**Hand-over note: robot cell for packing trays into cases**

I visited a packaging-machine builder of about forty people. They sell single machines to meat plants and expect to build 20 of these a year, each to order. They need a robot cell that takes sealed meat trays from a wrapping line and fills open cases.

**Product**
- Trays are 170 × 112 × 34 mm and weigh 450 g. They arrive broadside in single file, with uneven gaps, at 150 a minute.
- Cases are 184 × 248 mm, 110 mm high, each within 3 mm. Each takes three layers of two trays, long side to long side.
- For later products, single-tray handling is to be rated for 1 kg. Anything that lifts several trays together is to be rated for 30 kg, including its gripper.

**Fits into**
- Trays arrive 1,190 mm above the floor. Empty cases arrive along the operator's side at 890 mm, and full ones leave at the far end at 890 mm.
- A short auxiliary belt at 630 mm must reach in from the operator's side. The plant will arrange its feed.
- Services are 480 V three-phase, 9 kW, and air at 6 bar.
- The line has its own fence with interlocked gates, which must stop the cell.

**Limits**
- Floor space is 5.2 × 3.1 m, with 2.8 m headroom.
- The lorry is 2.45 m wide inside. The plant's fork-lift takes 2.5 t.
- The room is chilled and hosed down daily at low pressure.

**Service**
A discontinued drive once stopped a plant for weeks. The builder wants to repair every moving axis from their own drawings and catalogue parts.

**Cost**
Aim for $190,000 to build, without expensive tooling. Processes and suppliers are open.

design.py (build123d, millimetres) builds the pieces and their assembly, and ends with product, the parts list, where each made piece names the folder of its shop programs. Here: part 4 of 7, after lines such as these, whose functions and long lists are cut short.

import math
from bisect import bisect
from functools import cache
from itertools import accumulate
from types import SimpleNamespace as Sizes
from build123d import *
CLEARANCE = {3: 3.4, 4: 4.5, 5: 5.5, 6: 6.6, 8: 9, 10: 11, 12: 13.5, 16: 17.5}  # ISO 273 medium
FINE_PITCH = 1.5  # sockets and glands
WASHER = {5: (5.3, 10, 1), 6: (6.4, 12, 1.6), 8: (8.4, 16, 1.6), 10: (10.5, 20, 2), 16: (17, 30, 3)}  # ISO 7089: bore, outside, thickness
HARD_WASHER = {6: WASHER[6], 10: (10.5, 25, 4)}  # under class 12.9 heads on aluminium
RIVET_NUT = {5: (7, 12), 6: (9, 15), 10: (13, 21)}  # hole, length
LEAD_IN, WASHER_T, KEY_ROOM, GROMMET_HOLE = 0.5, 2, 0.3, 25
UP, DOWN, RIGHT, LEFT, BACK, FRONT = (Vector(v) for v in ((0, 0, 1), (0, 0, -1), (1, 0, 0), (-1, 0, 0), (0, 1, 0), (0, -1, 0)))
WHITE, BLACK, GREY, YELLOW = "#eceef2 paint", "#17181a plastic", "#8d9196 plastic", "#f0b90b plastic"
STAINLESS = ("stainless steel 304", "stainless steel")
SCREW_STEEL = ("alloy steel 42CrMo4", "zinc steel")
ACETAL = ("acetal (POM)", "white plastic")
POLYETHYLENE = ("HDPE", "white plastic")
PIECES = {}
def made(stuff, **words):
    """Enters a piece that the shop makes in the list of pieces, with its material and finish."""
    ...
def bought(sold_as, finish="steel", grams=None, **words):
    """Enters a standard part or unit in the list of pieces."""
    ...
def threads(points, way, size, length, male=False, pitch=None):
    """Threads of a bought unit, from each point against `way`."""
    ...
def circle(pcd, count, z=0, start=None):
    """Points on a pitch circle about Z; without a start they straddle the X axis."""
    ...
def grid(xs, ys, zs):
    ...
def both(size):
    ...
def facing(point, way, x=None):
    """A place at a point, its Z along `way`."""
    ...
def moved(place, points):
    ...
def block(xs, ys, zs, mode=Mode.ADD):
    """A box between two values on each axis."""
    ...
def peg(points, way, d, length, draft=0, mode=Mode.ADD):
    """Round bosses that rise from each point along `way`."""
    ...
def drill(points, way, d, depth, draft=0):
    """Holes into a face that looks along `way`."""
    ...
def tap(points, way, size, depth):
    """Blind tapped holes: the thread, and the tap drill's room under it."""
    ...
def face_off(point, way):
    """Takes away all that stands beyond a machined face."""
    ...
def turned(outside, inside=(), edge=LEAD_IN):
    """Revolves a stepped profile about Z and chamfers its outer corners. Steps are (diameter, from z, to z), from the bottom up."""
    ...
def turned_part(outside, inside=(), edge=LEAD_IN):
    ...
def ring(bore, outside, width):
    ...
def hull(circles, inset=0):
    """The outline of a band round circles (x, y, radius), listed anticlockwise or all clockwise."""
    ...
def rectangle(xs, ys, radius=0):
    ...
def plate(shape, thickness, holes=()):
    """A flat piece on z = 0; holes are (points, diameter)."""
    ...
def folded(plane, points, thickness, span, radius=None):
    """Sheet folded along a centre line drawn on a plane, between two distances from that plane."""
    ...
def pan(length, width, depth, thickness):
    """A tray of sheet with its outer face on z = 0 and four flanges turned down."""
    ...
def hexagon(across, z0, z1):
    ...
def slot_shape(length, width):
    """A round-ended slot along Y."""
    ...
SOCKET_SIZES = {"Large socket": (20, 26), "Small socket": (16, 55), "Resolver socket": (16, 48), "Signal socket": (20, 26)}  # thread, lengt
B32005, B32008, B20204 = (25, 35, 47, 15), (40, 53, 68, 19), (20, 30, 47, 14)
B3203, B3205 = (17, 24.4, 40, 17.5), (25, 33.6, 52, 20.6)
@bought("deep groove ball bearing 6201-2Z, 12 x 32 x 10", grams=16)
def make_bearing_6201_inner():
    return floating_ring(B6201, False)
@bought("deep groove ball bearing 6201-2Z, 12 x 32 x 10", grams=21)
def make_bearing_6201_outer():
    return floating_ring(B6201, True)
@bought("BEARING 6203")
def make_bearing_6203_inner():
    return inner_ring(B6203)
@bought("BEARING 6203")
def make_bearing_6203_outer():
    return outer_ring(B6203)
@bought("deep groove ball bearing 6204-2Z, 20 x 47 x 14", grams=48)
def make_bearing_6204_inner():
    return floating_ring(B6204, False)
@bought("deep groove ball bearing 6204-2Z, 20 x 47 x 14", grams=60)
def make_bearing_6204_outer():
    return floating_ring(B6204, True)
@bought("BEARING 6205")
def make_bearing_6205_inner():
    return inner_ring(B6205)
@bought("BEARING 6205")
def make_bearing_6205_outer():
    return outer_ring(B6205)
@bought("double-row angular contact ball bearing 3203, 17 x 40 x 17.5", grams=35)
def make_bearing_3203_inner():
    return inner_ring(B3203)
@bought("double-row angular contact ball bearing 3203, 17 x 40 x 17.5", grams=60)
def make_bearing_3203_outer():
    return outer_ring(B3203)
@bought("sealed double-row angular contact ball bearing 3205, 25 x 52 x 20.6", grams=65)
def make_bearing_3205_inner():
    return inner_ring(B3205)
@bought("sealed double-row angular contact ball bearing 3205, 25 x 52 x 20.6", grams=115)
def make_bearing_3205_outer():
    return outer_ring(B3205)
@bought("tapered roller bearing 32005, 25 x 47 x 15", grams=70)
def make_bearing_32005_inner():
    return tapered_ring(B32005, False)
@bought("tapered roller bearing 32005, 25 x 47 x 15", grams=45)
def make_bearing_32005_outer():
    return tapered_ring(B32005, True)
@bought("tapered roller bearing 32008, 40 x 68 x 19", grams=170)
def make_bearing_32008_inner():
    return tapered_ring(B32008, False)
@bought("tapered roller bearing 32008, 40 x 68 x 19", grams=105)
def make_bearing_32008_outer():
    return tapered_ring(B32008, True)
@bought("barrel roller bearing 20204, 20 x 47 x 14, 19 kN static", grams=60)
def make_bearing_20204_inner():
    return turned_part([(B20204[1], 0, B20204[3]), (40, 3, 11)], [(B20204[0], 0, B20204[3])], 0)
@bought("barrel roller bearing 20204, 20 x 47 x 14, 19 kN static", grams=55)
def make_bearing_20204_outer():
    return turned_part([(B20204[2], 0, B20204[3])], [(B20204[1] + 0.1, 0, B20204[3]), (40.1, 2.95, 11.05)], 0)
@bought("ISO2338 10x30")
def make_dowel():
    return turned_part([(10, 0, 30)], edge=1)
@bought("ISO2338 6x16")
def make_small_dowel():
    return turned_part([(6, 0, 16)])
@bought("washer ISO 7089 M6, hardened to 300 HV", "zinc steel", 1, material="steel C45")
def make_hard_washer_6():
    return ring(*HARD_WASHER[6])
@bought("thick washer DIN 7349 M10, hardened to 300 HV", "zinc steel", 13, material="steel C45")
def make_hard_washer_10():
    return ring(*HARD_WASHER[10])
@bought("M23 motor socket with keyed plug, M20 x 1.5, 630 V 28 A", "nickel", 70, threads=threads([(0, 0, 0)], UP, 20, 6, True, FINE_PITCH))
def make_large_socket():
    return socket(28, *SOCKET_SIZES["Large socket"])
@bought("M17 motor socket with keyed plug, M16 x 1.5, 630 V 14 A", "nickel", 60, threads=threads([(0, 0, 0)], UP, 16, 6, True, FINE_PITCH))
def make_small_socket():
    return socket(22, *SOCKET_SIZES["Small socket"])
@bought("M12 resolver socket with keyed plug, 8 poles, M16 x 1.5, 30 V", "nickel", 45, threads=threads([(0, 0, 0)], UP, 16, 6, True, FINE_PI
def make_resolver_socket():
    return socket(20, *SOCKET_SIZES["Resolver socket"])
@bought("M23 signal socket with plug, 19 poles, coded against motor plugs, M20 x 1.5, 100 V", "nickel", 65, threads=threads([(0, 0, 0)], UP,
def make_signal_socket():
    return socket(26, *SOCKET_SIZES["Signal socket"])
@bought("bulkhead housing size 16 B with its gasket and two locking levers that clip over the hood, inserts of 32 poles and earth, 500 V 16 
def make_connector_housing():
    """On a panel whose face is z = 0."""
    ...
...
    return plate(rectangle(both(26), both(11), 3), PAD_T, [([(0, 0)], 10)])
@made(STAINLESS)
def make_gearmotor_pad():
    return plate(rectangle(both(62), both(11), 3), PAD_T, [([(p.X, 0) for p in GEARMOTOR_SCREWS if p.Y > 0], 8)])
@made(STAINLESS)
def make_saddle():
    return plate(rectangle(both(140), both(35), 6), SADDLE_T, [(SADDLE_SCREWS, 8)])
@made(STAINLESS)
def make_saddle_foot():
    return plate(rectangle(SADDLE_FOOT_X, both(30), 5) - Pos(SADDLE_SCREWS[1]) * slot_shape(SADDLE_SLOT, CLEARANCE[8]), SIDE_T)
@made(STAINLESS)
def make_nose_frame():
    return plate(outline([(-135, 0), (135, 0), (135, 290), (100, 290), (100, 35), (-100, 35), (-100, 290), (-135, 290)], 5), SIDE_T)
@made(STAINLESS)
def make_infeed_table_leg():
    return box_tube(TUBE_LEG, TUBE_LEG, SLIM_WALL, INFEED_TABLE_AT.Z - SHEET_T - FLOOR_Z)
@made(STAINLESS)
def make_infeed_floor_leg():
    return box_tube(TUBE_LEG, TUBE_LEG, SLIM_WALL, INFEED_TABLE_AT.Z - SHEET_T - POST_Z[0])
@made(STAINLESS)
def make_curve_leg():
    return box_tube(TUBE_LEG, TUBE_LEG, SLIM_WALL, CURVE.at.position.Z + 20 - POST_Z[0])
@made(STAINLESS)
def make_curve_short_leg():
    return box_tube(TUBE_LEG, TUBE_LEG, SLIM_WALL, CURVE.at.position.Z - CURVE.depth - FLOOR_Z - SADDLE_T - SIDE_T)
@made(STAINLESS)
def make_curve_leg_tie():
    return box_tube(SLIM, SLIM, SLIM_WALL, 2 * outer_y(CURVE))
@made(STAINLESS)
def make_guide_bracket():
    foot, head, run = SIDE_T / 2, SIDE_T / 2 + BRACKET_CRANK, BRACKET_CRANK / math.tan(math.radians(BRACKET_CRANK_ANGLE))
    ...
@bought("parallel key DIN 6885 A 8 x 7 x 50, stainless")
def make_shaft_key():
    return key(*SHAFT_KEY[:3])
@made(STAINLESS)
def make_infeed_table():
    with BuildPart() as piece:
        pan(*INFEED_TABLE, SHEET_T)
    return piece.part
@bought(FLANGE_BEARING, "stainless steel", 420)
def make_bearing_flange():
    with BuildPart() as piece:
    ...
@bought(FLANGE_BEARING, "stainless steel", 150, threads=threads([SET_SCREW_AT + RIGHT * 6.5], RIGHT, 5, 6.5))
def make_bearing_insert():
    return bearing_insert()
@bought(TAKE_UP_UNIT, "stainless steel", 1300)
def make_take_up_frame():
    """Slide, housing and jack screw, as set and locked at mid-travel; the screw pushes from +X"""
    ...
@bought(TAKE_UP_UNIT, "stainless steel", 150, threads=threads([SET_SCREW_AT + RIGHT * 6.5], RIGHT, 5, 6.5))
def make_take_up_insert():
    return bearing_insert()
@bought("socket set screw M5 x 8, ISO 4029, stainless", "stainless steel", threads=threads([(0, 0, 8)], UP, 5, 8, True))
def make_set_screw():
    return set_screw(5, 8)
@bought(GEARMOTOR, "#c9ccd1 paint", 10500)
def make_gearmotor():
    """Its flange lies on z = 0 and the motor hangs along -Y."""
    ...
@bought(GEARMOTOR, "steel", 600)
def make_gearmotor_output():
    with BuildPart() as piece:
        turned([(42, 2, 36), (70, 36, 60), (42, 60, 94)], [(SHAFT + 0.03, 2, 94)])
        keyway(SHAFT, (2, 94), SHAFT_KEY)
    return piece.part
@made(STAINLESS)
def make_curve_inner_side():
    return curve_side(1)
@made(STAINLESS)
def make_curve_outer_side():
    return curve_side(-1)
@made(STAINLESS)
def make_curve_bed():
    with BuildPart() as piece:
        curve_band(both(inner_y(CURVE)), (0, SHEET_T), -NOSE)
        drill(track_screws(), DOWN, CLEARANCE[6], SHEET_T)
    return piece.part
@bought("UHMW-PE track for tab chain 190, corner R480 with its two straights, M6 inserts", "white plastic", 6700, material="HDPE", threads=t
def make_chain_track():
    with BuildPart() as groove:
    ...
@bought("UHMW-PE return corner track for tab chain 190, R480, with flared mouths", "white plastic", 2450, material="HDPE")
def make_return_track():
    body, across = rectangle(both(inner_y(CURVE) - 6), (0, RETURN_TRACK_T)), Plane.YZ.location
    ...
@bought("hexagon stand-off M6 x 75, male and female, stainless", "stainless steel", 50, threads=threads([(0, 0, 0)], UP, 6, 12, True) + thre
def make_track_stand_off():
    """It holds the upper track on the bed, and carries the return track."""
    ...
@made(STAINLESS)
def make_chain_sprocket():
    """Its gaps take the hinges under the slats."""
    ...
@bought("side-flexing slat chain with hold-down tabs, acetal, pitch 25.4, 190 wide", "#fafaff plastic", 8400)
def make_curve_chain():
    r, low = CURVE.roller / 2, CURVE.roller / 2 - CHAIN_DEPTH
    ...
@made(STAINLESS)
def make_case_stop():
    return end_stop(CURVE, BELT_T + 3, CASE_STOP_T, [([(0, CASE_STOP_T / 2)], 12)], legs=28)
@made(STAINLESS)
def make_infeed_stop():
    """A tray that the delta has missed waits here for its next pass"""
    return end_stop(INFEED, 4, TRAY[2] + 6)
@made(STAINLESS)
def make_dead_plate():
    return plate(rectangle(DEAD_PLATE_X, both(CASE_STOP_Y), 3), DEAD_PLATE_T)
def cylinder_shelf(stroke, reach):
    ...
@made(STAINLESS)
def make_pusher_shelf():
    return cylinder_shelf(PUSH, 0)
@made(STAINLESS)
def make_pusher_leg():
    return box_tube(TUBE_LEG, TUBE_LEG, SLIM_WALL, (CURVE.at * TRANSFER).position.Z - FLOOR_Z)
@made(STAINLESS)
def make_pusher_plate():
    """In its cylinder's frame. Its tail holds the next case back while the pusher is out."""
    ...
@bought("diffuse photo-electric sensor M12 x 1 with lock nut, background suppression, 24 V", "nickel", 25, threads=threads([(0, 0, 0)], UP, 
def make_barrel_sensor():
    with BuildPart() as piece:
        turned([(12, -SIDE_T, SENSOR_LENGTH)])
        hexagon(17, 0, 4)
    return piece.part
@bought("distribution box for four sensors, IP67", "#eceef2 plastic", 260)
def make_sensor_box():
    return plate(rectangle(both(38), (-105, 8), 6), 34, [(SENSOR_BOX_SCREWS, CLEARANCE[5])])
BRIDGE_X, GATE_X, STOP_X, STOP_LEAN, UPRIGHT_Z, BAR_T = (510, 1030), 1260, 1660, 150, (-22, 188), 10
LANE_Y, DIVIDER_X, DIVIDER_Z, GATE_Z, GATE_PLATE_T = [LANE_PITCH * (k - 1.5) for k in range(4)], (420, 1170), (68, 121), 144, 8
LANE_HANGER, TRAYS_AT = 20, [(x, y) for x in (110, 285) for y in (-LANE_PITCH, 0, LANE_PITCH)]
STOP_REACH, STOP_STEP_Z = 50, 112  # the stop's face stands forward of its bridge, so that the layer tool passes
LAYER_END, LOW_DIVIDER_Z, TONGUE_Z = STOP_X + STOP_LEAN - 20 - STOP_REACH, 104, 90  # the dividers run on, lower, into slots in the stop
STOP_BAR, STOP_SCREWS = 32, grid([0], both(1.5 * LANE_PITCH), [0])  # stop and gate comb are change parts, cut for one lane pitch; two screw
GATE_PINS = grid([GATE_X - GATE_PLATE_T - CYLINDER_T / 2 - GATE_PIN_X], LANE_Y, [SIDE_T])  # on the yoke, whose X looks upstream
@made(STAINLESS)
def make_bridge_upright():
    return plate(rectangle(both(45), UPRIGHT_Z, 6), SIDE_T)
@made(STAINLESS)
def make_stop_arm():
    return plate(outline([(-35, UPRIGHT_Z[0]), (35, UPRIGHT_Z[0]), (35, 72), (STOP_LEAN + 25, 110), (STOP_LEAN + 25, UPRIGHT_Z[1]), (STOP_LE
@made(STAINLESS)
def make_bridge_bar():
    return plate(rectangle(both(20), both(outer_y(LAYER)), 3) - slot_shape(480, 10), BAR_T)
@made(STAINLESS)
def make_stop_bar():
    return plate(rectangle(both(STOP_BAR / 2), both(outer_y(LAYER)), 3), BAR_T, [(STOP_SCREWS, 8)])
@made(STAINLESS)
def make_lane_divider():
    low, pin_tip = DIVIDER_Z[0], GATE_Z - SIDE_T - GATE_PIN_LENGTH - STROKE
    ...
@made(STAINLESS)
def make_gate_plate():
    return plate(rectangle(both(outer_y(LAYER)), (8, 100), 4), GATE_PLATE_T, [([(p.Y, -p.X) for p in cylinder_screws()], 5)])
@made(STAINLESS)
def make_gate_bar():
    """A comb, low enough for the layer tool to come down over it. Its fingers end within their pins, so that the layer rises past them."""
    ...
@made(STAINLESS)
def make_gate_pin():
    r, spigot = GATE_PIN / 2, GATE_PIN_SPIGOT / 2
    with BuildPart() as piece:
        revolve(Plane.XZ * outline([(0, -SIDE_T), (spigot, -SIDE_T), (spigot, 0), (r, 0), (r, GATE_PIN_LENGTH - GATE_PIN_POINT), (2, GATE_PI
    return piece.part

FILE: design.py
@made(STAINLESS)
def make_layer_stop():
    """It hangs on its bar by a flange, and lifts off the dividers' tongues."""
    back, face, top, half = -SHEET_T / 2, SHEET_T / 2 - STOP_REACH, UPRIGHT_Z[1] + SHEET_T / 2, LAYER.width / 2 - 10
    bar = STOP_X + STOP_LEAN - LAYER_END - STOP_REACH
    with BuildPart() as piece:
        folded(Plane.XZ, [(bar + STOP_BAR / 2, top), (back, top), (back, STOP_STEP_Z), (face, STOP_STEP_Z), (face, DIVIDER_Z[0])], SHEET_T, both(half))
        drill([p + Vector(bar, 0, UPRIGHT_Z[1]) for p in STOP_SCREWS], DOWN, CLEARANCE[8], SHEET_T)
        extrude(Plane.YZ * rectangle(both(half - 40), (STOP_STEP_Z + 22, UPRIGHT_Z[1] - 20), 12), -SHEET_T, mode=Mode.SUBTRACT)
        for y in LANE_Y:
            block((face - SHEET_T, face + SHEET_T), [y + gap for gap in both(SHEET_T / 2 + 0.3)], (DIVIDER_Z[0], TONGUE_Z + 2), Mode.SUBTRACT)
    return piece.part


@made(STAINLESS)
def make_lane_hanger():
    height = UPRIGHT_Z[1] - BAR_T - DIVIDER_Z[1]
    with BuildPart() as piece:
        turned([(LANE_HANGER, 0, height)])
        tap([(0, 0, height)], UP, 8, 18)
    return piece.part


@bought("adjustable clamp lever with stud M8 x 25", BLACK, 60, threads=threads([(0, 0, 0)], UP, 8, 25, True))
def make_clamp_lever():
    with BuildPart() as piece:
        turned([(8, -25, 0), (22, 0, 34)])
        peg([(0, 0, 24)], Vector(4, 0, 3).normalized(), 13, 66)
    return piece.part


@bought("sealed meat tray 170 x 112", "#f4f4f8 plastic", 450, prop=True)
def make_tray():
    with BuildPart() as piece:
        extrude(rectangle(both(TRAY[0] / 2 - 12), both(TRAY[1] / 2 - 12), 14), TRAY[2] - 2, taper=-12)
        extrude(Pos(0, 0, TRAY[2] - 2) * rectangle(both(TRAY[0] / 2), both(TRAY[1] / 2), 20), 2)
    return piece.part


# Guide rails, case clamps and air supply
GUIDE, GUIDE_Z, GUIDE_POST_Z, GUIDE_LEAD_IN = (12, 42), 127, (10, 140), 30  # the case guides stand 258 apart, and their bevelled ends make a mouth of 282
GUIDE_SLOT, GUIDE_SHOULDER = 30, 8  # a guide is fixed at one post, and grows 11 each way under shoulder screws at the others
CASE_GUIDE_X, CASE_POST_X = (-60, 3420), (110, 800, 1920, 2300, 2760, 3250)
INFEED_GUIDE_X, INFEED_POST_X, INFEED_GUIDE_Z, INFEED_STOP_X = (-60, 590), (200, 500), 98, 592
LOWER_GUIDE_X, LOWER_POST_X = (0, 800), (120, 640)
# Two rails, 192 apart, hold the next case on the chain while the pusher's tail slides across its face; their x runs from the transfer
QUEUE_GUIDE, QUEUE_GUIDE_X, QUEUE_POST_X = (10, GUIDE[1]), (-400, -132), (-340, -230)
# A clamp's pad rests 2 behind the near guide. It presses a case, close above its floor, against an anvil that lies flush with the far guide, and meets it with 18 of its stroke to spare
SHIELD_X, CLAMP_BACK = 1310, CLAMP_PAD[2] - GUIDE[0] + 2
ANVIL, ANVIL_X, ANVIL_Z = (GUIDE[0], 26), (CLAMP_X[0] - 85, CLAMP_X[1] + 65), SIDE_TOP + GATE_PLATE_T + CYLINDER_T / 2
CLAMPED_Y = outer_y(CASE) - ANVIL[0] - CASE_SIZE[1] / 2  # the middle of a clamped case, from the belt's
CLAMP_TRAVEL = CLAMPED_Y - CASE_SIZE[1] / 2 + outer_y(CASE) + CLAMP_BACK - CLAMP_PAD[2]
HOOD_AT, HOOD, VALVE_SCREWS = Vector(BAY + POST / 2 + 125, 0, 545), (250, 290, 150), grid([0], both(70), [0])


def guide_rail(xs, posts, size=GUIDE, lead_in=False):
    """Its back is z = 0; a lead-in is a bevel on the end that meets the cases."""
    with BuildPart() as piece:
        add(plate(rectangle(xs, both(size[1] / 2)), size[0], [([(x, 0) for x in posts], 6)]))
        if lead_in:
            face_off(RIGHT * xs[0], UP.rotate(Axis.Y, -GUIDE_LEAD_IN))
    return piece.part


def guide_slot():
    return Rot(0, 0, 90) * slot_shape(GUIDE_SLOT, GUIDE_SHOULDER + 0.3)

def guide_post(half_width, top, slotted=False):
    hole = guide_slot() if slotted else Face(Wire.make_circle(CLEARANCE[6] / 2))
    return plate(rectangle(both(half_width), (GUIDE_POST_Z[0], top + 14), 4) - Pos(0, top) * hole, SIDE_T)


@bought("slotted pan head shoulder screw DIN 923 M6 x 6, stainless", "stainless steel", 6, threads=threads([(0, 0, -SIDE_T)], UP, 6, 7, True))
def make_guide_screw():
    with BuildPart() as piece:
        turned([(6, -SIDE_T - 7, -SIDE_T), (GUIDE_SHOULDER, -SIDE_T, 0.15), (13, 0.15, 3.25)], edge=0)
        block(both(7), both(0.8), (1.7, 3.25), Mode.SUBTRACT)
    return piece.part


@made(POLYETHYLENE)
def make_case_guide():
    return guide_rail(CASE_GUIDE_X, (*CASE_POST_X, SHIELD_X), lead_in=True)


@made(POLYETHYLENE)
def make_queue_guide():
    return guide_rail(QUEUE_GUIDE_X, QUEUE_POST_X, QUEUE_GUIDE, lead_in=True)


@made(POLYETHYLENE)
def make_clamp_anvil():
    return guide_rail(ANVIL_X, CLAMP_X, ANVIL, lead_in=True)


@made(STAINLESS)
def make_anvil_plate():
    """Welded to the far side plate, it backs the anvil behind both pads."""
    sheet = rectangle((ANVIL_X[0] + 20, ANVIL_X[1]), (GUIDE_POST_Z[0], ANVIL_Z + 14), 4) - Pos(CLAMP_X[1], ANVIL_Z) * guide_slot()
    return plate(sheet, SIDE_T, [([(CLAMP_X[0], ANVIL_Z)], CLEARANCE[6])])


@made(("HDPE", GREY))
def make_infeed_guide():
    return guide_rail(INFEED_GUIDE_X, INFEED_POST_X)


@made(("HDPE", GREY))
def make_lower_guide():
    return guide_rail(LOWER_GUIDE_X, LOWER_POST_X)


@made(STAINLESS)
def make_guide_post():
    return guide_post(24, GUIDE_Z, slotted=True)


@made(STAINLESS)
def make_short_guide_post():
    return guide_post(18, INFEED_GUIDE_Z)


@made(STAINLESS)
def make_sensor_shield():
    return guide_post(115, GUIDE_Z)


@made(STAINLESS)
def make_clamp_shelf():
    return cylinder_shelf(STROKE, CLAMP_BACK + SIDE_T)


@made(ACETAL)
def make_clamp_pad():
    return yoke_pad(*CLAMP_PAD)


@bought("valve terminal with four 5/2 valves, pressure regulators, vacuum generator and sixteen inputs, 24 V", GREY, 1100)  # the clamps are set to 2 bar, 63 N each
def make_valve_terminal():
    return flanged_case(110, 124, 70, VALVE_SCREWS)


@made(STAINLESS)
def make_valve_hood():
    with BuildPart() as piece:
        pan(*HOOD, CABINET_T)
        drill(VALVE_SCREWS, UP, CLEARANCE[5], CABINET_T)
    return piece.part


@bought("photo-electric sensor with bracket, 24 V", "#b9a23a plastic", 90)
def make_photo_eye():
    with BuildPart() as piece:
        add(plate(rectangle(both(20), (-9, 56), 3), 5, [(EYE_SCREWS, CLEARANCE[5])]))
        peg([(0, 44, 0)], UP, 22, 46)
    return piece.part


@bought("filter-regulator G1/2 with 24 V dump valve and bracket", BLACK, 900)
def make_air_regulator():
    with BuildPart() as piece:
        add(plate(rectangle(both(24), (-190, 10), 3), 4, [(REGULATOR_SCREWS, CLEARANCE[5])]))
        block(both(34), (-215, -150), (2, 58))
        peg([(0, -215, 30)], FRONT, 44, 85)
        peg([(0, -300, 30)], FRONT, 16, 20)
        peg([(0, -150, 32)], BACK, 40, 55)
    return piece.part


# ---------------------------------------------------------------- Control cabinet
# Flat pieces are drawn as seen from the front, in the cell's x and z.
CABINET_MIDDLE, CABINET_SIZE = Vector(sum(CABINET_X) / 2, 0, sum(CABINET_Z) / 2), (CABINET_X[1] - CABINET_X[0], CABINET_Z[1] - CABINET_Z[0])
CABINET_INSIDE_X, CABINET_INSIDE_Z = ((low + CABINET_T, high - CABINET_T) for low, high in (CABINET_X, CABINET_Z))
CABINET_LIP, DOOR_GAP, DOOR_DEPTH, BACK_PLATE_T, STAND_OFF, EARTH_BOSS_T = 24, 6, 34, 3, 20, 12
FOAM_T, FOAM_WIDTH = 8, 8  # the shut door squeezes it by a quarter
DOOR_Y = CABINET_Y[0] - DOOR_GAP - DOOR_DEPTH
DOOR_HINGE_Y, BACK_PLATE_Y = CABINET_Y[0] - DOOR_GAP / 2, CABINET_Y[1] - CABINET_T - STAND_OFF
WALL_HINGE_HOLES = grid([DOOR_HINGE_Y + HINGE_REACH], [z + dz for z in HINGE_Z for dz in HINGE_HOLES], [0])
SCREEN_AT, SCREEN, SCREEN_CUT, BUTTON_HOLE = Vector(3450, 1390), (320, 250), (290, 220), 22.5
SCREEN_SCREWS = grid(both(153), both(80), [0])
BUTTONS_AT, STOP_AT, ISOLATOR_AT = grid((3365, 3445), (1175, 1090), [0]) + [Vector(3525, 1175)], Vector(3525, 1090), Vector(3450, 880)
ISOLATOR_SCREWS, PADLOCK_Z, PADLOCK_EYE_T = grid(both(34), both(34), [0]), 1140, 5
# The isolator's switch stands on the back plate, so that no mains cable crosses the hinge. The cross pin of its shaft enters a slot in the door's handle
MAIN_SWITCH, SWITCH_SHAFT, COUPLING_DEPTH = (54, 92, 75), 6, 24
SWITCH_SHAFT_TIP = BACK_PLATE_Y - BACK_PLATE_T - DOOR_Y - 6
LATCH_SET_IN, LATCH_PITCH, LATCH_FLATS, LATCH_DEPTH, CAM_T = 55, 636, 20, DOOR_DEPTH + DOOR_GAP + CABINET_T, 5
# Six latches: four along the free edge, one at the top and one at the bottom; each cam points along its place's -X
LATCHES = [Pos(CABINET_X[0] + LATCH_SET_IN, CABINET_MIDDLE.Z + LATCH_PITCH * (k - 1.5), 0) for k in range(4)]
LATCHES += [Pos(CABINET_MIDDLE.X, CABINET_MIDDLE.Z + way * (CABINET_SIZE[1] / 2 - LATCH_SET_IN), 0) * Rot(0, 0, -90 * way) for way in (-1, 1)]
CAM_SQUARE, CAM_RAMP = 8, 3.5
COOLER_AT, COOLER_SCREWS = Vector(CABINET_X[1], -250, 900), grid(both(120), both(412), [0])
ENTRY_AT, ENTRY_SCREWS, ENTRY_WAY = Vector(3530, CABINET_Y[1], 385), grid(both(182), HINGE_HOLES, [0]), 20
ENTRY_HOLES = [Vector(19 * k, 11 * (-1) ** k) for k in range(-8, 9)]
EARTH_BOSSES = {"box": facing((CABINET_INSIDE_X[0], -220, 560), RIGHT, UP), "door": facing((3690, DOOR_Y + CABINET_T, 1140), BACK), "frame": facing((LENGTH - POST / 2, 10, 460), LEFT, UP)}
MAIN_DRIVES_AT, SMALL_DRIVES_AT, INVERTERS_AT = grid((3250, 3360, 3470), [1990], [0]), grid(range(3230, 3500, 85), [1640], [0]), grid(range(3230, 3650, 95), [1100], [0])
COMPUTER_AT, SWIVEL_DRIVE_AT, BRAKE_BOARD_AT, DIN_RAILS_AT = Vector(3630, 1990), Vector(3570, 1640), Vector(3690, 1640), grid([3450], (1320, 660), [0])
TALL_SCREWS, DRIVE_SCREWS, INVERTER_SCREWS, DIN_SCREWS = (grid([0], both(y), [0]) for y in (140, 110, 85, 280))
DIN_SCREWS = [Vector(p.Y, 0) for p in DIN_SCREWS]
ON_RAILS = [[("Main breaker", 3215), ("Contactor", 3275), ("Contactor", 3330), ("Safety relay", 3380), ("Control supply", 3450), ("Cell controller", 3595)],
            [*(("Branch breaker", 3210 + 56 * k) for k in range(5)), ("Fuse block", 3490), ("Backup battery", 3540), ("Motor terminals", 3615), ("Supply terminals", 3695)]]
LATCH = "quarter-turn latch for a square key 8, stainless, with friction seal"
SCREEN_UNIT = "10 inch colour touch panel, 24 V 30 W"


def front(point, y):
    return Vector(point.X, y, point.Y)


@made(STAINLESS)
def make_cabinet_hinge_wall():
    """Like the other wall, it is drawn in the cell's y and z."""
    cooler = Vector(COOLER_AT.Y, COOLER_AT.Z)
    sheet = rectangle(CABINET_Y, CABINET_INSIDE_Z) - [Pos(cooler + BACK * z) * rectangle(both(90), both(70), 6) for z in both(260)]
    return plate(sheet, CABINET_T, [([cooler + p for p in COOLER_SCREWS] + WALL_HINGE_HOLES, CLEARANCE[5])])


@made(STAINLESS)
def make_cabinet_back():
    entry = Vector(ENTRY_AT.X, ENTRY_AT.Z)
    sheet = rectangle(CABINET_INSIDE_X, CABINET_INSIDE_Z) - Pos(entry) * rectangle(both(ENTRY_HOLES[-1].X + 15), both(ENTRY_HOLES[-1].Y + 13), 6)
    return plate(sheet, CABINET_T, [(grid(CABINET_BOLT_X, CABINET_BOLT_Z, [0]), CLEARANCE[10]), ([entry + p for p in ENTRY_SCREWS], CLEARANCE[5])])


@made(STAINLESS)
def make_cabinet_door():
    """Its outer face is z = 0, centred on the cabinet. The corners are left open here and welded shut with the lips"""
    on_door = lambda points: [Vector(p.X - CABINET_MIDDLE.X, p.Y - CABINET_MIDDLE.Z) for p in points]
    with BuildPart() as piece:
        pan(*CABINET_SIZE, DOOR_DEPTH, CABINET_T)
        extrude(Pos(on_door([SCREEN_AT])[0]) * rectangle(both(SCREEN_CUT[0] / 2), both(SCREEN_CUT[1] / 2), 2), -CABINET_T, mode=Mode.SUBTRACT)
        drill(on_door([SCREEN_AT + p for p in SCREEN_SCREWS] + [ISOLATOR_AT + p for p in ISOLATOR_SCREWS]), UP, CLEARANCE[4], CABINET_T)
        drill(on_door([*BUTTONS_AT, STOP_AT, ISOLATOR_AT]), UP, BUTTON_HOLE, CABINET_T)
        flatted = Face(Wire.make_circle(BUTTON_HOLE / 2)) & rectangle(both(LATCH_FLATS / 2 + 0.1), both(BUTTON_HOLE))
        for at in LATCHES:
            extrude(Pos(-CABINET_MIDDLE.X, -CABINET_MIDDLE.Z, 0) * at * flatted, -CABINET_T, mode=Mode.SUBTRACT)
        drill(grid([CABINET_SIZE[0] / 2], [z + dz - CABINET_MIDDLE.Z for z in HINGE_Z for dz in HINGE_HOLES], [DOOR_Y - DOOR_HINGE_Y + HINGE_REACH]), RIGHT, CLEARANCE[5], CABINET_T)
    return piece.part


def nut_bar(half_pitch):
    """It lies behind thin sheet, and gives two screws their thread."""
    return plate(rectangle(both(half_pitch + 12), both(10), 2), SIDE_T, [(grid(both(half_pitch), [0], [0]), 5)])


@made(STAINLESS)
def make_cooler_nut_bar():
    return nut_bar(COOLER_SCREWS[-1].X)


@made(STAINLESS)
def make_short_nut_bar():
    return nut_bar(HINGE_HOLES[1])


@made(("stainless steel 430", "stainless steel"))  # a magnetic grade
def make_strike_plate():
    return plate(rectangle(both(SLIM / 2 - 4), both(40), 2), SIDE_T)


@made(STAINLESS)
def make_earth_boss():
    return plate(rectangle(both(32), both(12), 3), EARTH_BOSS_T, [([(0, 0)], 6)])


@made(STAINLESS)
def make_cabinet_latch_wall():
    return plate(rectangle(CABINET_Y, CABINET_INSIDE_Z), CABINET_T)


@made(STAINLESS)
def make_cabinet_end():
    return plate(rectangle(CABINET_X, CABINET_Y), CABINET_T)


@made(STAINLESS)
def make_cabinet_side_lip():
    return plate(rectangle((0, CABINET_LIP), CABINET_INSIDE_Z), CABINET_T)


@made(STAINLESS)
def make_cabinet_end_lip():
    return plate(rectangle((CABINET_INSIDE_X[0] + CABINET_LIP, CABINET_INSIDE_X[1] - CABINET_LIP), (0, CABINET_LIP)), CABINET_T)


@made(("foam", "black rubber"))
def make_door_seal():
    within = lambda by: rectangle(*((low + by, high - by) for low, high in (CABINET_X, CABINET_Z)), 4)
    return plate(within(8) - within(8 + FOAM_WIDTH), FOAM_T)


@bought("hexagon stand-off M10 x 20, male and female, stainless", "stainless steel", 45, threads=threads([(0, 0, 0)], UP, 10, 16, True) + threads([(0, 0, STAND_OFF)], UP, 10, 15))
def make_stand_off():
    """It holds the cabinet to its post, so that the back plate comes out by itself."""
    with BuildPart() as piece:
        hexagon(19, 0, STAND_OFF)
        peg([(0, 0, 0)], DOWN, 10, 16)
        drill([(0, 0, STAND_OFF)], UP, 10, 15)
    return piece.part


@bought("latch cam with lead-in ramps, stainless, square 8", "stainless steel", 35)
def make_latch_cam():
    with BuildPart() as piece:
        loft([Pos(0, 0, z) * hull([(0, 0, 14), (-38, 0, 10)], by) for z, by in ((0, 7), (CAM_RAMP, 0), (CAM_T, 0))], ruled=True)
        block(both(CAM_SQUARE / 2 + 0.05), both(CAM_SQUARE / 2 + 0.05), (0, CAM_T), Mode.SUBTRACT)
    return piece.part


@made(("galvanised steel DX51D", "zinc steel"))
def make_back_plate():
    units = [(MAIN_DRIVES_AT + [COMPUTER_AT], TALL_SCREWS), (SMALL_DRIVES_AT + [SWIVEL_DRIVE_AT], DRIVE_SCREWS), (INVERTERS_AT, INVERTER_SCREWS), ([ISOLATOR_AT], BOX_SCREWS), (DIN_RAILS_AT, DIN_SCREWS)]
    return plate(rectangle((CABINET_X[0] + 36, CABINET_X[1] - 30), (CABINET_BOLT_Z[0] - 50, CABINET_BOLT_Z[1] + 80), 6), BACK_PLATE_T,
                 [(grid(CABINET_BOLT_X, CABINET_BOLT_Z, [0]), CLEARANCE[10]), ([at + p for places, screws in units for at in places for p in screws], RIVET_NUT[5][0]), ([BRAKE_BOARD_AT + p for p in BOARD_HOLES], 3)])


def rail_unit(width, height, depth):
    """A unit that hooks and clamps onto top-hat rail 35 x 7.5 (IEC 60715), whose brim is z = 0."""
    with BuildPart() as piece:
        extrude(Pos(0, 0, -4) * rectangle(both(width / 2), both(height / 2), 2), depth)
        block(both(width), both(17.5), (-1.1, 0), Mode.SUBTRACT)
        block(both(width), both(14), (-4, 0), Mode.SUBTRACT)
        for y in both(height / 2):
            block(both(width), (y - 14, y + 14), (depth * 0.6, depth), Mode.SUBTRACT)
    return piece.part


@bought("top-hat rail 35 x 7.5, 600 long", "zinc steel", 200)
def make_din_rail():
    with BuildPart() as piece:
        block(both(300), both(13.5), (0, 7.5))
        block(both(300), both(17.5), (6.5, 7.5))
        block(both(300), both(12.5), (1, 7.5), Mode.SUBTRACT)
        drill(DIN_SCREWS, DOWN, CLEARANCE[5], 1)
    return piece.part


@bought(SCREEN_UNIT, "#aeb6c8 plastic", 2600, threads=threads(SCREEN_SCREWS, DOWN, 4, 9))
def make_screen_case():
    with BuildPart() as piece:
        extrude(rectangle(both(SCREEN[0] / 2), both(SCREEN[1] / 2), 8), 10)
        block(both(SCREEN_CUT[0] / 2 - 1), both(SCREEN_CUT[1] / 2 - 1), (-55, 0))
        block(both(110), both(84), (7, 10), Mode.SUBTRACT)
        drill(SCREEN_SCREWS, DOWN, 4, 9)
    return piece.part


PANEL_THREAD = threads([(0, 0, 0)], UP, 22, 16, True, FINE_PITCH)  # M22 x 1.5, IEC 60947-5-1


@bought("panel nut M22 x 1.5", "nickel", 9, threads=threads([(0, 0, 5)], UP, 22, 5, False, FINE_PITCH))
def make_panel_nut():
    with BuildPart() as piece:
        hexagon(27, 0, 5)
        drill([(0, 0, 5)], UP, 22, 5)
    return piece.part


@bought("door handle of a main isolator, lockable, with coupling and door interlock for a 6 mm shaft, four-hole fixing", BLACK, 600, threads=threads(ISOLATOR_SCREWS, DOWN, 4, 10))
def make_isolator():
    with BuildPart() as piece:
        extrude(rectangle(both(82), both(78), 14), 36)
        extrude(Pos(0, 0, 36) * slot_shape(140, 36), 34, taper=4)
        turned([(22, -COUPLING_DEPTH, 0)], [(12, -COUPLING_DEPTH, -2)], 0)
        drill([DOWN * COUPLING_DEPTH], DOWN, 20, 4, draft=45)
        block(both(9.5), both(1.8), (-COUPLING_DEPTH, -2), Mode.SUBTRACT)
        drill(ISOLATOR_SCREWS, DOWN, 4, 10)
    return piece.part


@bought("switch-disconnector 3 x 63 A, 690 V, base mounting, with terminal shrouds and a 6 mm shaft cut to length", GREY, 480)
def make_main_switch():
    with BuildPart() as piece:
        add(flanged_case(*MAIN_SWITCH, BOX_SCREWS))
        peg([UP * MAIN_SWITCH[2]], UP, 24, 20)
        block(both(SWITCH_SHAFT / 2), both(SWITCH_SHAFT / 2), (MAIN_SWITCH[2], SWITCH_SHAFT_TIP))
        peg([(-7, 0, SWITCH_SHAFT_TIP - 4)], RIGHT, 3, 14)
    return piece.part


@bought("weld-on padlock eye, stainless, with a yellow cover", YELLOW, 45, material="stainless steel 304")
def make_padlock_eye():
    return plate(rectangle((-32, 0), both(26), 4), PADLOCK_EYE_T, [([(-18, 0)], 12)])


@bought(SCREEN_UNIT, "#27364e plastic", 300)
def make_screen_glass():
    return plate(rectangle(both(110), both(84)), 2)


@bought("lit push button 22, 24 V", "#dcdde2 plastic", 60, threads=PANEL_THREAD)
def make_push_button():
    return turned_part([(19, -48, -16), (22, -16, 0), (36, 0, 10), (26, 10, 18)])


@bought("emergency stop button 22, two channels", "#d0261c plastic", 90, threads=PANEL_THREAD)
def make_stop_button():
    return turned_part([(19, -52, -16), (22, -16, 0), (28, 0, 22), (44, 22, 38)])


@bought("emergency stop collar 75", YELLOW, 8)
def make_stop_collar():
    return ring(22.3, 75, 2)


@bought(LATCH, "stainless steel", 60, threads=PANEL_THREAD)
def make_latch_body():
    with BuildPart() as piece:
        turned([(19, 0.1 - LATCH_DEPTH, -16), (22, -16, 0), (30, 0, 6)], [(14.05, -LATCH_DEPTH, 6)])
        for side in (-1, 1):
            block((side * LATCH_FLATS / 2, side * BUTTON_HOLE), both(BUTTON_HOLE), (-16, 0), Mode.SUBTRACT)
    return piece.part


@bought("servo drive 480 V, 6 A, peak 18 A, with field bus and safe torque off", "#3a3d42 plastic", 4800)
def make_main_drive():
    return flanged_case(90, 260, 230, TALL_SCREWS)


@bought("servo drive 480 V, 2.5 A, peak 7.5 A, with field bus and safe torque off", "#3a3d42 plastic", 2400)
def make_small_drive():
    return flanged_case(65, 200, 190, DRIVE_SCREWS)


@bought("servo drive 24 V, 3 A, peak 6 A, with encoder input, field bus and safe torque off", "#3a3d42 plastic", 700)
def make_swivel_drive():
    return flanged_case(40, 200, 110, DRIVE_SCREWS)


@bought("inverter 480 V 0.55 kW with encoder input, field bus and safe torque off", GREY, 1300)
def make_inverter():
    return flanged_case(72, 150, 150, INVERTER_SCREWS)


@bought("robot motion computer for two robots, 24 V 90 W", GREY, 6500)
def make_motion_computer():
    return flanged_case(170, 260, 220, TALL_SCREWS)


@bought("circuit breaker 3 x 32 A, clip-on", "white plastic", 380)
def make_main_breaker():
    return rail_unit(54, 90, 75)


@bought("circuit breaker 3 x 16 A, clip-on", "white plastic", 360)
def make_branch_breaker():
    return rail_unit(54, 90, 75)


@bought("fuse terminal block, eight ways of 24 V, fuses 2 to 6 A, clip-on", GREY, 160)
def make_fuse_block():
    return rail_unit(50, 90, 70)


@bought("lithium primary battery 7.2 V 17 Ah with fuse, in a clip-on holder", BLACK, 320)
def make_backup_battery():
    return rail_unit(42, 100, 90)


@bought("terminal block for seven motors and their brakes, clip-on", GREY, 420)
def make_motor_terminals():
    return rail_unit(100, 90, 60)


@bought("terminal block for three phases and five earth wires, its foot earthing the rail, clip-on", GREY, 260)
def make_supply_terminals():
    return rail_unit(52, 90, 60)


@bought("safety contactor 4 x 32 A, coil 24 V, clip-on", GREY, 520)
def make_contactor():
    return rail_unit(45, 85, 100)


@bought("safety controller, six two-channel inputs, instant and delayed outputs, 24 V, clip-on", YELLOW, 260)
def make_safety_relay():
    return rail_unit(45, 100, 118)


@bought("power supply 480 V to 24 V 20 A, clip-on", "aluminium", 1300)
def make_control_supply():
    return rail_unit(80, 125, 130)


@bought("programmable controller with 32 inputs and 32 outputs, 24 V, clip-on", BLACK, 1200)
def make_cell_controller():
    return rail_unit(190, 120, 105)


@bought("cabinet cooler 480 V 800 W with inlet and outlet, stainless", "stainless steel", 27000)
def make_cabinet_cooler():
    return flanged_case(280, 808, 170, COOLER_SCREWS, 10)


@bought("cable entry plate with 17 sealed, gripping ways, IP66", BLACK, 260)
def make_cable_entry():
    return plate(rectangle(both(ENTRY_SCREWS[-1].X + 12), both(ENTRY_SCREWS[-1].Y + 10), 6), 12, [(ENTRY_SCREWS, CLEARANCE[5]), (ENTRY_HOLES, ENTRY_WAY)])


@bought(LATCH, "stainless steel", 50, threads=threads([(0, 0, 0.5 - CAM_T - LATCH_DEPTH)], DOWN, 6, 12))
def make_latch_spindle():
    end = 0.5 - CAM_T - LATCH_DEPTH
    with BuildPart() as piece:
        turned([(14, -LATCH_DEPTH, -1)])
        block(both(CAM_SQUARE / 2), both(CAM_SQUARE / 2), (end, 6))
        drill([(0, 0, end)], DOWN, 6, 13)
    return piece.part


# ---------------------------------------------------------------- Putting it together
PLACES, BODIES, JOINS, JOINTS, LOOPS, COUPLES, DRIVES, SPRINGS, STOPS = {}, {"frame": []}, [], [], [], [], [], [], []

class Unit:
    """A sub-assembly in its own frame. It keeps each copy's place and body, and the order in which the copies go in."""

    def __init__(self, name, frame=Location(), body="frame"):
        self.name, self.frame, self.body, self.steps = name, frame, body, []

    def point(self, point):
        return list(moved(self.frame, [Vector(point)])[0])

    def way(self, way):
        return [round(v, 9) for v in moved(Location(self.frame.position * -1) * self.frame, [Vector(way).normalized()])[0]]

    def copy(self, piece, at, body=None):
        PLACES.setdefault(piece, []).append(self.frame * at)
        name = f"{piece}-{len(PLACES[piece])}"
        BODIES.setdefault(body or self.body, []).append(name)
        return name

    def step(self, names, way, travel):
        self.steps.append({"put": names, "from": self.way(way), "travel": travel} if self.steps else {"put": names})

    def put(self, piece, at=Location(), way=None, travel=60, body=None, **joins):
        """One copy; it comes from `way`, or else along its own Z. Each further word is a kind of join, with the copy or copies joined."""
        name = self.copy(piece, at, body)
        self.step([name], way or at.z_axis.direction, travel)
        for kind, others in joins.items():
            join(kind, name, *([others] if isinstance(others, str) else others))
        return name

    def together(self, parts, way, travel):
        """The parts of one bought unit: (piece, place, body)."""
        names = [self.copy(*part) for part in parts]
        self.step(names, way, travel)
        return names

    def bearing(self, size, at, outer, inner, way=None, travel=40):
        return self.together([(f"Bearing {size} outer", at, outer), (f"Bearing {size} inner", at, inner)], way or at.z_axis.direction, travel)

    def screws(self, size, length, at, points, lift=0, body=None, room=2, strong=False):
        """Cap screws along the Z of `at`, their heads bearing `lift` above the points: A2-70, or class 12.9 where they carry a joint's torque by friction.
        All screws in the robots, tools, bearings and geared motors are set with thread locker."""
        piece, (material, finish) = f"{'Steel screw' if strong else 'Screw'} M{size}x{length}", SCREW_STEEL if strong else STAINLESS
        PIECES[piece] = {"bought": f"ISO4762 M{size}x{length}", "material": material, "finish": finish}
        self.step([self.copy(piece, at * Pos(Vector(p) + UP * lift), body) for p in points], at.z_axis.direction, length + room)

    def weld_nuts(self, sheet, at, points, thickness):
        """Nuts behind a sheet whose face is the XY plane of `at`."""
        nuts = self.together([("Weld nut", at * Pos(Vector(p).X, Vector(p).Y, -thickness) * FLIP) for p in points], -at.z_axis.direction, 8)
        JOINS.extend([nut, sheet, "weld"] for nut in nuts)

    def rivet_nuts(self, size, wall, at, points):
        """Threads in a thin wall whose face is the XY plane of `at`."""
        piece, length = f"Rivet nut M{size}", RIVET_NUT[size][1]
        PIECES[piece] = {"bought": f"blind rivet nut M{size}, knurled, stainless", "material": STAINLESS[0], "finish": STAINLESS[1], "threads": threads([(0, 0, 0)], UP, size, length)}
        join("crimp", wall, *self.together([(piece, at * Pos(p)) for p in points], at.z_axis.direction, length + 2))

    def washers(self, size, at, points, lift, body=None, travel=8):
        PIECES[f"Washer M{size}"] = {"bought": f"ISO7089 M{size}", "material": STAINLESS[0], "finish": STAINLESS[1]}
        self.together([(f"Washer M{size}", at * Pos(Vector(p) + UP * lift), body) for p in points], at.z_axis.direction, travel)
        return lift + WASHER[size][2]

    def washed_screws(self, size, length, at, points, lift, body=None, room=2):
        """Screws on washers, where the heads bear on plastic, a slot or a cable lug."""
        self.screws(size, length, at, points, self.washers(size, at, points, lift, body, room + 6), body, room)

    def hard_screws(self, size, length, at, points, body):
        """Class 12.9 screws on hardened washers, where they carry a joint's torque in aluminium."""
        self.together([(f"Hard washer {size}", at * Pos(p), body) for p in points], at.z_axis.direction, 20)
        self.screws(size, length, at, points, HARD_WASHER[size][2], body, strong=True)

    def mount(self, piece, at, points, size, length, lift, travel=40, body=None, strong=False):
        """A piece and the screws that hold it."""
        name = self.put(piece, at, travel=travel, body=body)
        self.screws(size, length, at, points, lift, body, strong=strong)
        return name

    def group(self, name, at=Location(), body=None):
        return Unit(name, self.frame * at, body or self.body)

    def take(self, group, way, travel):
        """Puts in a group that was built aside."""
        GROUPS.append({"group": group.name, "steps": group.steps})
        self.step(["@" + group.name], way, travel)

    def take_by(self, group, *moves):
        """The same, by several straight moves, listed from its place outward."""
        GROUPS.append({"group": group.name, "steps": group.steps})
        self.steps.append({"put": ["@" + group.name], "path": [[v * move.length for v in self.way(move)] for move in moves]})

    def joint(self, name, on, moves, at, axis, kind="hinge", **words):
        JOINTS.append({"name": name, "type": kind, "on": on, "moves": moves, "at": self.point(at), "axis": self.way(axis), **words})

    def loop(self, between, at, axis, **words):
        LOOPS.append({"between": between, "at": self.point(at), "axis": self.way(axis), **words})


GROUPS = []
FLIP = Rot(180, 0, 0)


def join(kind, name, *others):
    JOINS.extend([name, other, kind] for other in others)


def copies(piece, shape):
    return [place * shape for place in PLACES[piece]]


def servomotor(host, m, axis, at, body, clock=0, travel=70):
    """Builds a motor aside and screws it on. Its sockets are turned by `clock`."""
    motor, rotor, spin, turn = host.group(f"{axis} motor", at, body), host.group(f"{axis} rotor", at, f"{axis} rotor"), f"{axis} rotor", Rot(0, 0, clock)
    shaft = rotor.put(f"{m.name} motor shaft")
    magnets = rotor.put(f"{m.name} rotor", Pos(0, 0, m.stack[0]), travel=170, glue=shaft)
    front_outer, front_inner = rotor.bearing("6205" if m is MAIN else "6203", Pos(0, 0, m.front_z), body, spin, DOWN, 80)
    rear_outer, rear_inner = rotor.bearing("6204" if m is MAIN else "6201", Pos(0, 0, m.length), body, spin, UP, 80)
    housing = motor.put(f"{m.name} motor housing", turn)
    stator = motor.put(f"{m.name} stator", Pos(0, 0, m.stack[0]), travel=m.length, press=housing)
    if m is MAIN:
        motor.put("Set screw", STATOR_SCREW, travel=20)
    motor.take(rotor, UP, m.length + 60)
    motor.put(f"{m.name} wave spring", Pos(0, 0, m.length + m.rear[3]), travel=70)
    motor.put(f"{m.name} motor shield", turn, travel=90)
    _, brake_hub = motor.together([(f"{m.name} brake", turn * Pos(0, 0, m.brake_z)), (f"{m.name} brake hub", Pos(0, 0, m.brake_z), spin)], UP, 60)
    motor.screws(m.brake_screw, 35 if m is MAIN else 30, turn, circle(m.brake_pcd, 3, m.brake_z + m.brake_t, 90))
    resolver, resolver_rotor = motor.together([(f"{m.name} resolver", Pos(0, 0, m.resolver_z)), (f"{m.name} resolver rotor", Pos(0, 0, m.resolver_z), spin)], UP, 20)
    motor.put(m.cap, turn, travel=m.cap_t, glue=resolver)
    motor.screws(m.tie, m.tie_length, turn, circle(m.tie_pcd, 4, m.tie_z))
    for piece, mouth, way in m.sockets:
        motor.put(piece, turn * facing(mouth, way), travel=15)
    motor.put(f"{m.name} shaft seal", Pos(0, 0, -m.spigot_t), DOWN, press=housing)
    motor.put(f"{m.name} key", Pos(m.nose / 2 - m.key[3], 0, m.key_z), RIGHT, 10, spin, press=shaft)
    join("press", shaft, front_inner, rear_inner, brake_hub)
    join("glue", shaft, resolver_rotor)
    join("press", housing, front_outer)
    host.take(motor, at.z_axis.direction, travel)
    host.screws(m.mount, 25 if m is MAIN else 20, at, circle(m.mount_pcd, 4, m.flange_t), body=body)
    motor.joint(spin, body, spin, (0, 0, 0), UP)
    for d, points in m.leads:
        cable(d, SIGNAL, run(body, points, motor.frame * turn))
    return Sizes(stator=stator, magnets=magnets, plugs=[motor.frame * turn * facing(mouth + way * SOCKET_SIZES[piece][1], way) for piece, mouth, way in m.sockets])


def main_reducer(host, axis, at, output_body, wheel_turn, seal):
    """A reducer on the turret, with the gear wheel on its input and the seal in that wheel."""
    spin, turn = f"{axis} wheel", Rot(0, 0, wheel_turn)
    case, output, shaft = host.together([("Main reducer case", at), ("Main reducer output", at, output_body), ("Main reducer input", at * turn, spin)], at.z_axis.direction, 40)
    host.screws(BIG.case_screw, 65, at, circle(BIG.case_pcd, BIG.count, BIG.case_t), strong=True)
    wheel = host.put("Gear wheel", at * turn, -at.z_axis.direction, 70, spin)
    host.screws(6, 25, at * turn * FLIP, circle(WHEEL_PCD, 4, WHEEL_WEB - GEAR_Z[1]), body=spin, strong=True)
    host.put(seal, at * Pos(0, 0, GEAR_Z[1] - WHEEL_WEB), -at.z_axis.direction, 15, spin, press=wheel)
    host.joint(spin, "turret", spin, at.position, at.z_axis.direction)
    COUPLES.append({"follows": spin, "drive": axis, "ratio": BIG.ratio, "between": [shaft, case if output_body == "frame" else output], "unit": True})
    return wheel


def idler_on(host, axis, at, wheel):
    """The idler on its stud; the Z of `at` looks into the gear room."""
    spin, top = f"{axis} idler", IDLER_BEARING_Z + B3203[3]
    unit = host.group(spin, at, "turret")
    gear = unit.put("Idler", body=spin)
    outer, inner = unit.bearing("3203", Pos(0, 0, IDLER_BEARING_Z), spin, "turret", DOWN)
    unit.put("Idler stud", way=DOWN, press=inner)
    join("press", outer, gear)
    host.take(unit, at.z_axis.direction, 50)
    host.mount("Stud washer", at * Pos(0, 0, top), [(0, 0, 0)], 8, 50, STUD_WASHER[2], 20, strong=True)
    host.joint(spin, "turret", spin, at.position, -at.z_axis.direction)
    COUPLES.append({"follows": spin, "drive": f"{axis} wheel", "ratio": -WHEEL_TEETH / IDLER_TEETH, "between": [gear, wheel]})
    return gear


def pinion_on(host, axis, at, gear, motor, speed, sense):
    spin = f"{axis} rotor"
    pinion_copy = host.put("Pinion", at, -at.z_axis.direction, 70, spin)
    host.mount("Shaft washer", at * FLIP * Pos(0, 0, -GEAR_Z[0]), [(0, 0, 0)], 6, 12, WASHER_T, body=spin)
    COUPLES.append({"follows": spin, "drive": f"{axis} idler", "ratio": sense * IDLER_TEETH / PINION_TEETH, "between": [pinion_copy, gear]})
    # 6.4 N m x 134 x 0.84. With 30 kg at full reach the parallelogram asks 420 N m of the shoulder and 280 of the elbow; the brake holds 1,340, and stops an axis from full speed in 0.3 s.
    # The controller limits the elbow to 1,450 N m, so that its crank rod never carries more than 12.6 kN.
    DRIVES.append({"joint": axis, "by": [motor.stator, motor.magnets], "rated": 720, "peak": 1450 if axis == "elbow" else 2140, "speed": speed, "brake": True})


def air_cylinder(host, name, at, body, load=None, kind="Cylinder", stroke=STROKE, moves=()):
    """`load` screws what the yoke carries onto the yoke's face."""
    unit = host.group(name, at, body)
    parts = unit.together([(f"{kind} body", Location()), (f"{kind} yoke", Location(), name)], UP, 40)
    if load:
        load(unit, facing((0, 0, CYLINDER_T / 2), RIGHT, UP), name)
    host.take_by(unit, *(moves or [at.z_axis.direction * 15]))
    host.screws(5, 40, at, cylinder_screws(stroke), body=body)
    host.joint(name, body, name, at.position, at.x_axis.direction, "slide", range=[0, stroke])
    DRIVES.append({"joint": name, "by": parts, "rated": 188, "peak": 188, "speed": 500 if stroke == PUSH else 300})
    STOPS.extend({"joint": name, "at": end, "between": parts} for end in (0, stroke))


def clamp_pad(unit, yoke, body, length=16):
    unit.put("Clamp pad", yoke, body=body)
    unit.washed_screws(6, length, yoke, PAD_SCREWS, CLAMP_PAD[2] - PAD_SUNK, body)


def pusher_pad(unit, yoke, body):
    unit.put("Pusher plate", way=RIGHT, body=body)
    clamp_pad(unit, yoke * Pos(0, 0, SHEET_T), body, 20)


def gate_comb(unit, yoke, body):
    comb = unit.put("Gate bar", yoke, body=body)
    unit.screws(6, 16, yoke, PAD_SCREWS, SIDE_T, body)
    for p in GATE_PINS:
        unit.put("Gate pin", yoke * Pos(p), travel=10, body=body, weld=comb)


def circuit_board(host, piece, at):
    host.together([("Board spacer", at * Pos(p)) for p in BOARD_HOLES], at.z_axis.direction, 20)
    host.mount(piece, at * Pos(0, 0, SPACER_T), BOARD_HOLES, 3, 16, BOARD_T, 20)


def pitched(point, angle):
    return Pos(point) * Rot(0, angle, 0)


ARM_PLACE = Pos(ARM_AT) * Rot(0, 0, 180)
LOWER_PLACE = pitched(SHOULDER, SHOULDER_POSE - 90)
ELBOW = moved(LOWER_PLACE, [RIGHT * LOWER_ARM])[0]
UPPER_PLACE = pitched(ELBOW, ELBOW_POSE)
WRIST, TAIL_PIN = moved(UPPER_PLACE, [RIGHT * UPPER_ARM, TAIL])
CRANK_PIN = TAIL_PIN - ELBOW + SHOULDER
TOOL_PLACE = Pos(WRIST + Vector(WRIST_OFFSET, 0, FLANGE_Z - FLANGE_T))
MOTORS, GEARMOTORS = {}, {}


def build_cheek(arm, hand, axis, output_body, speed):
    way = FRONT * hand
    unit = arm.group(f"{axis} gearbox", facing(SHOULDER + way * CHEEK_Y, way, RIGHT * hand), "turret")
    name, inward, at = axis.capitalize(), facing((0, 0, 0), DOWN), cheek_motor(hand)
    unit.put(f"{name} cheek")
    wheel = main_reducer(unit, axis, inward, output_body, 180 - MOTOR_ANGLE[hand], "Sealing cap")
    gear = idler_on(unit, axis, cheek_idler(hand), wheel)
    MOTORS[axis] = servomotor(unit, MAIN, axis, at, "turret")
    pinion_on(unit, axis, at, gear, MOTORS[axis], speed, -1)
    return unit


def close_cheek(arm, unit, hand, axis):
    """Screws a cheek to the deck from inside its gear room, and puts the cover on."""
    at, name = arm.frame.inverse() * unit.frame, axis.capitalize()
    arm.screws(12, 40, at, on_cheek(CHEEK_SCREWS, hand, CHEEK_WALL - 1), body="turret", strong=True)
    arm.put(f"{name} gasket", at * Pos(0, 0, CHEEK_T), body="turret")
    cover = at * Pos(0, 0, CHEEK_T + GASKET_GAP)
    arm.mount(f"{name} gear cover", cover, cover_screws(hand, 0), 6, 18, COVER_T - 1, body="turret")
    *plugs, vent = cover_plugs(hand)
    arm.together([("Oil plug", cover * Pos(p + DOWN * 8), "turret") for p in plugs], at.z_axis.direction, 12)
    arm.put("Breather", cover * Pos(vent), travel=12, body="turret")


def pivot_bearings(unit, pivot, size, at, outer, inner, hub_copy):
    rings = []
    for way in (BACK, FRONT):
        mouth = at * facing(way * (pivot.hub_y - SEAL_T), way)
        rings.append(unit.bearing(size, mouth * Pos(0, 0, -pivot.bearing[3]), outer, inner))
        unit.put(f"{pivot.name} seal", mouth, travel=15, body=outer, press=hub_copy)
    join("press", hub_copy, *(pair[0] for pair in rings))
    return [pair[1] for pair in rings]


def pivot_pins(arm, pivot, pieces, at, body, rings):
    for piece, way, inner in zip(pieces, (BACK, FRONT), rings):
        ear = at * facing(way * pivot.ear_y, way)
        arm.put(f"{pivot.name} shim", ear, travel=10, body=body)
        pin = arm.mount(piece, ear * Pos(0, 0, SHIM_T), circle(pivot.pcd, 4), pivot.screw, pivot.screw_length, pivot.flange_t, 60, body)
        join("press", pin, inner)
    return pin


def build_rod(arm, piece, name, ends, y, way, through=False):
    """A rod with its two bearings, slid in between the links. Each end is (point, body, the side that its pin comes from). Pins that go `through` have nuts."""
    span = ends[1][0] - ends[0][0]
    unit = arm.group(name, pitched(ends[0][0] + BACK * y, -math.degrees(math.atan2(span.Z, span.X))), name)
    rod = unit.put(piece)
    for x, (_, body, _) in zip((0, span.length), ends):
        join("press", rod, unit.bearing("20204", facing((x, -B20204[3] / 2, 0), BACK), name, body)[0])
        unit.put("Retaining ring", facing((x, B20204[3] / 2, 0), BACK), travel=15, snap=rod)
        for side in (FRONT, BACK):
            unit.put("Rod seal", facing(RIGHT * x + side * (EYE_T / 2 - SEAL_T), side), travel=10, press=rod)
            unit.put("Pin spacer", facing(RIGHT * x + side * B20204[3] / 2, side), travel=15, body=body)
    arm.take(unit, way, 90)
    for point, body, side in ends:
        head = facing(point + BACK * y + side * PIN_LENGTH / 2, side)
        arm.put("Crank pin" if through else "Link pin", head, travel=(CRANK_PIN_LENGTH if through else PIN_LENGTH) + PIN_THREAD + 2, body=body)
        if through:
            behind = head * Pos(0, 0, -CRANK_PIN_GRIP) * FLIP
            if body == "crank":
                arm.put("Pin spacer", behind * Pos(0, 0, -SPACER_LENGTH), travel=34, body=body)
            arm.put("Crank pin nut", behind * Pos(0, 0, arm.washers(LINK_PIN, behind, [(0, 0, 0)], 0, body, PIN_THREAD)), travel=20, body=body)
    arm.joint(f"{name} pin", ends[0][1], name, ends[0][0] + BACK * y, BACK)
    arm.loop([name, ends[1][1]], ends[1][0] + BACK * y, BACK)
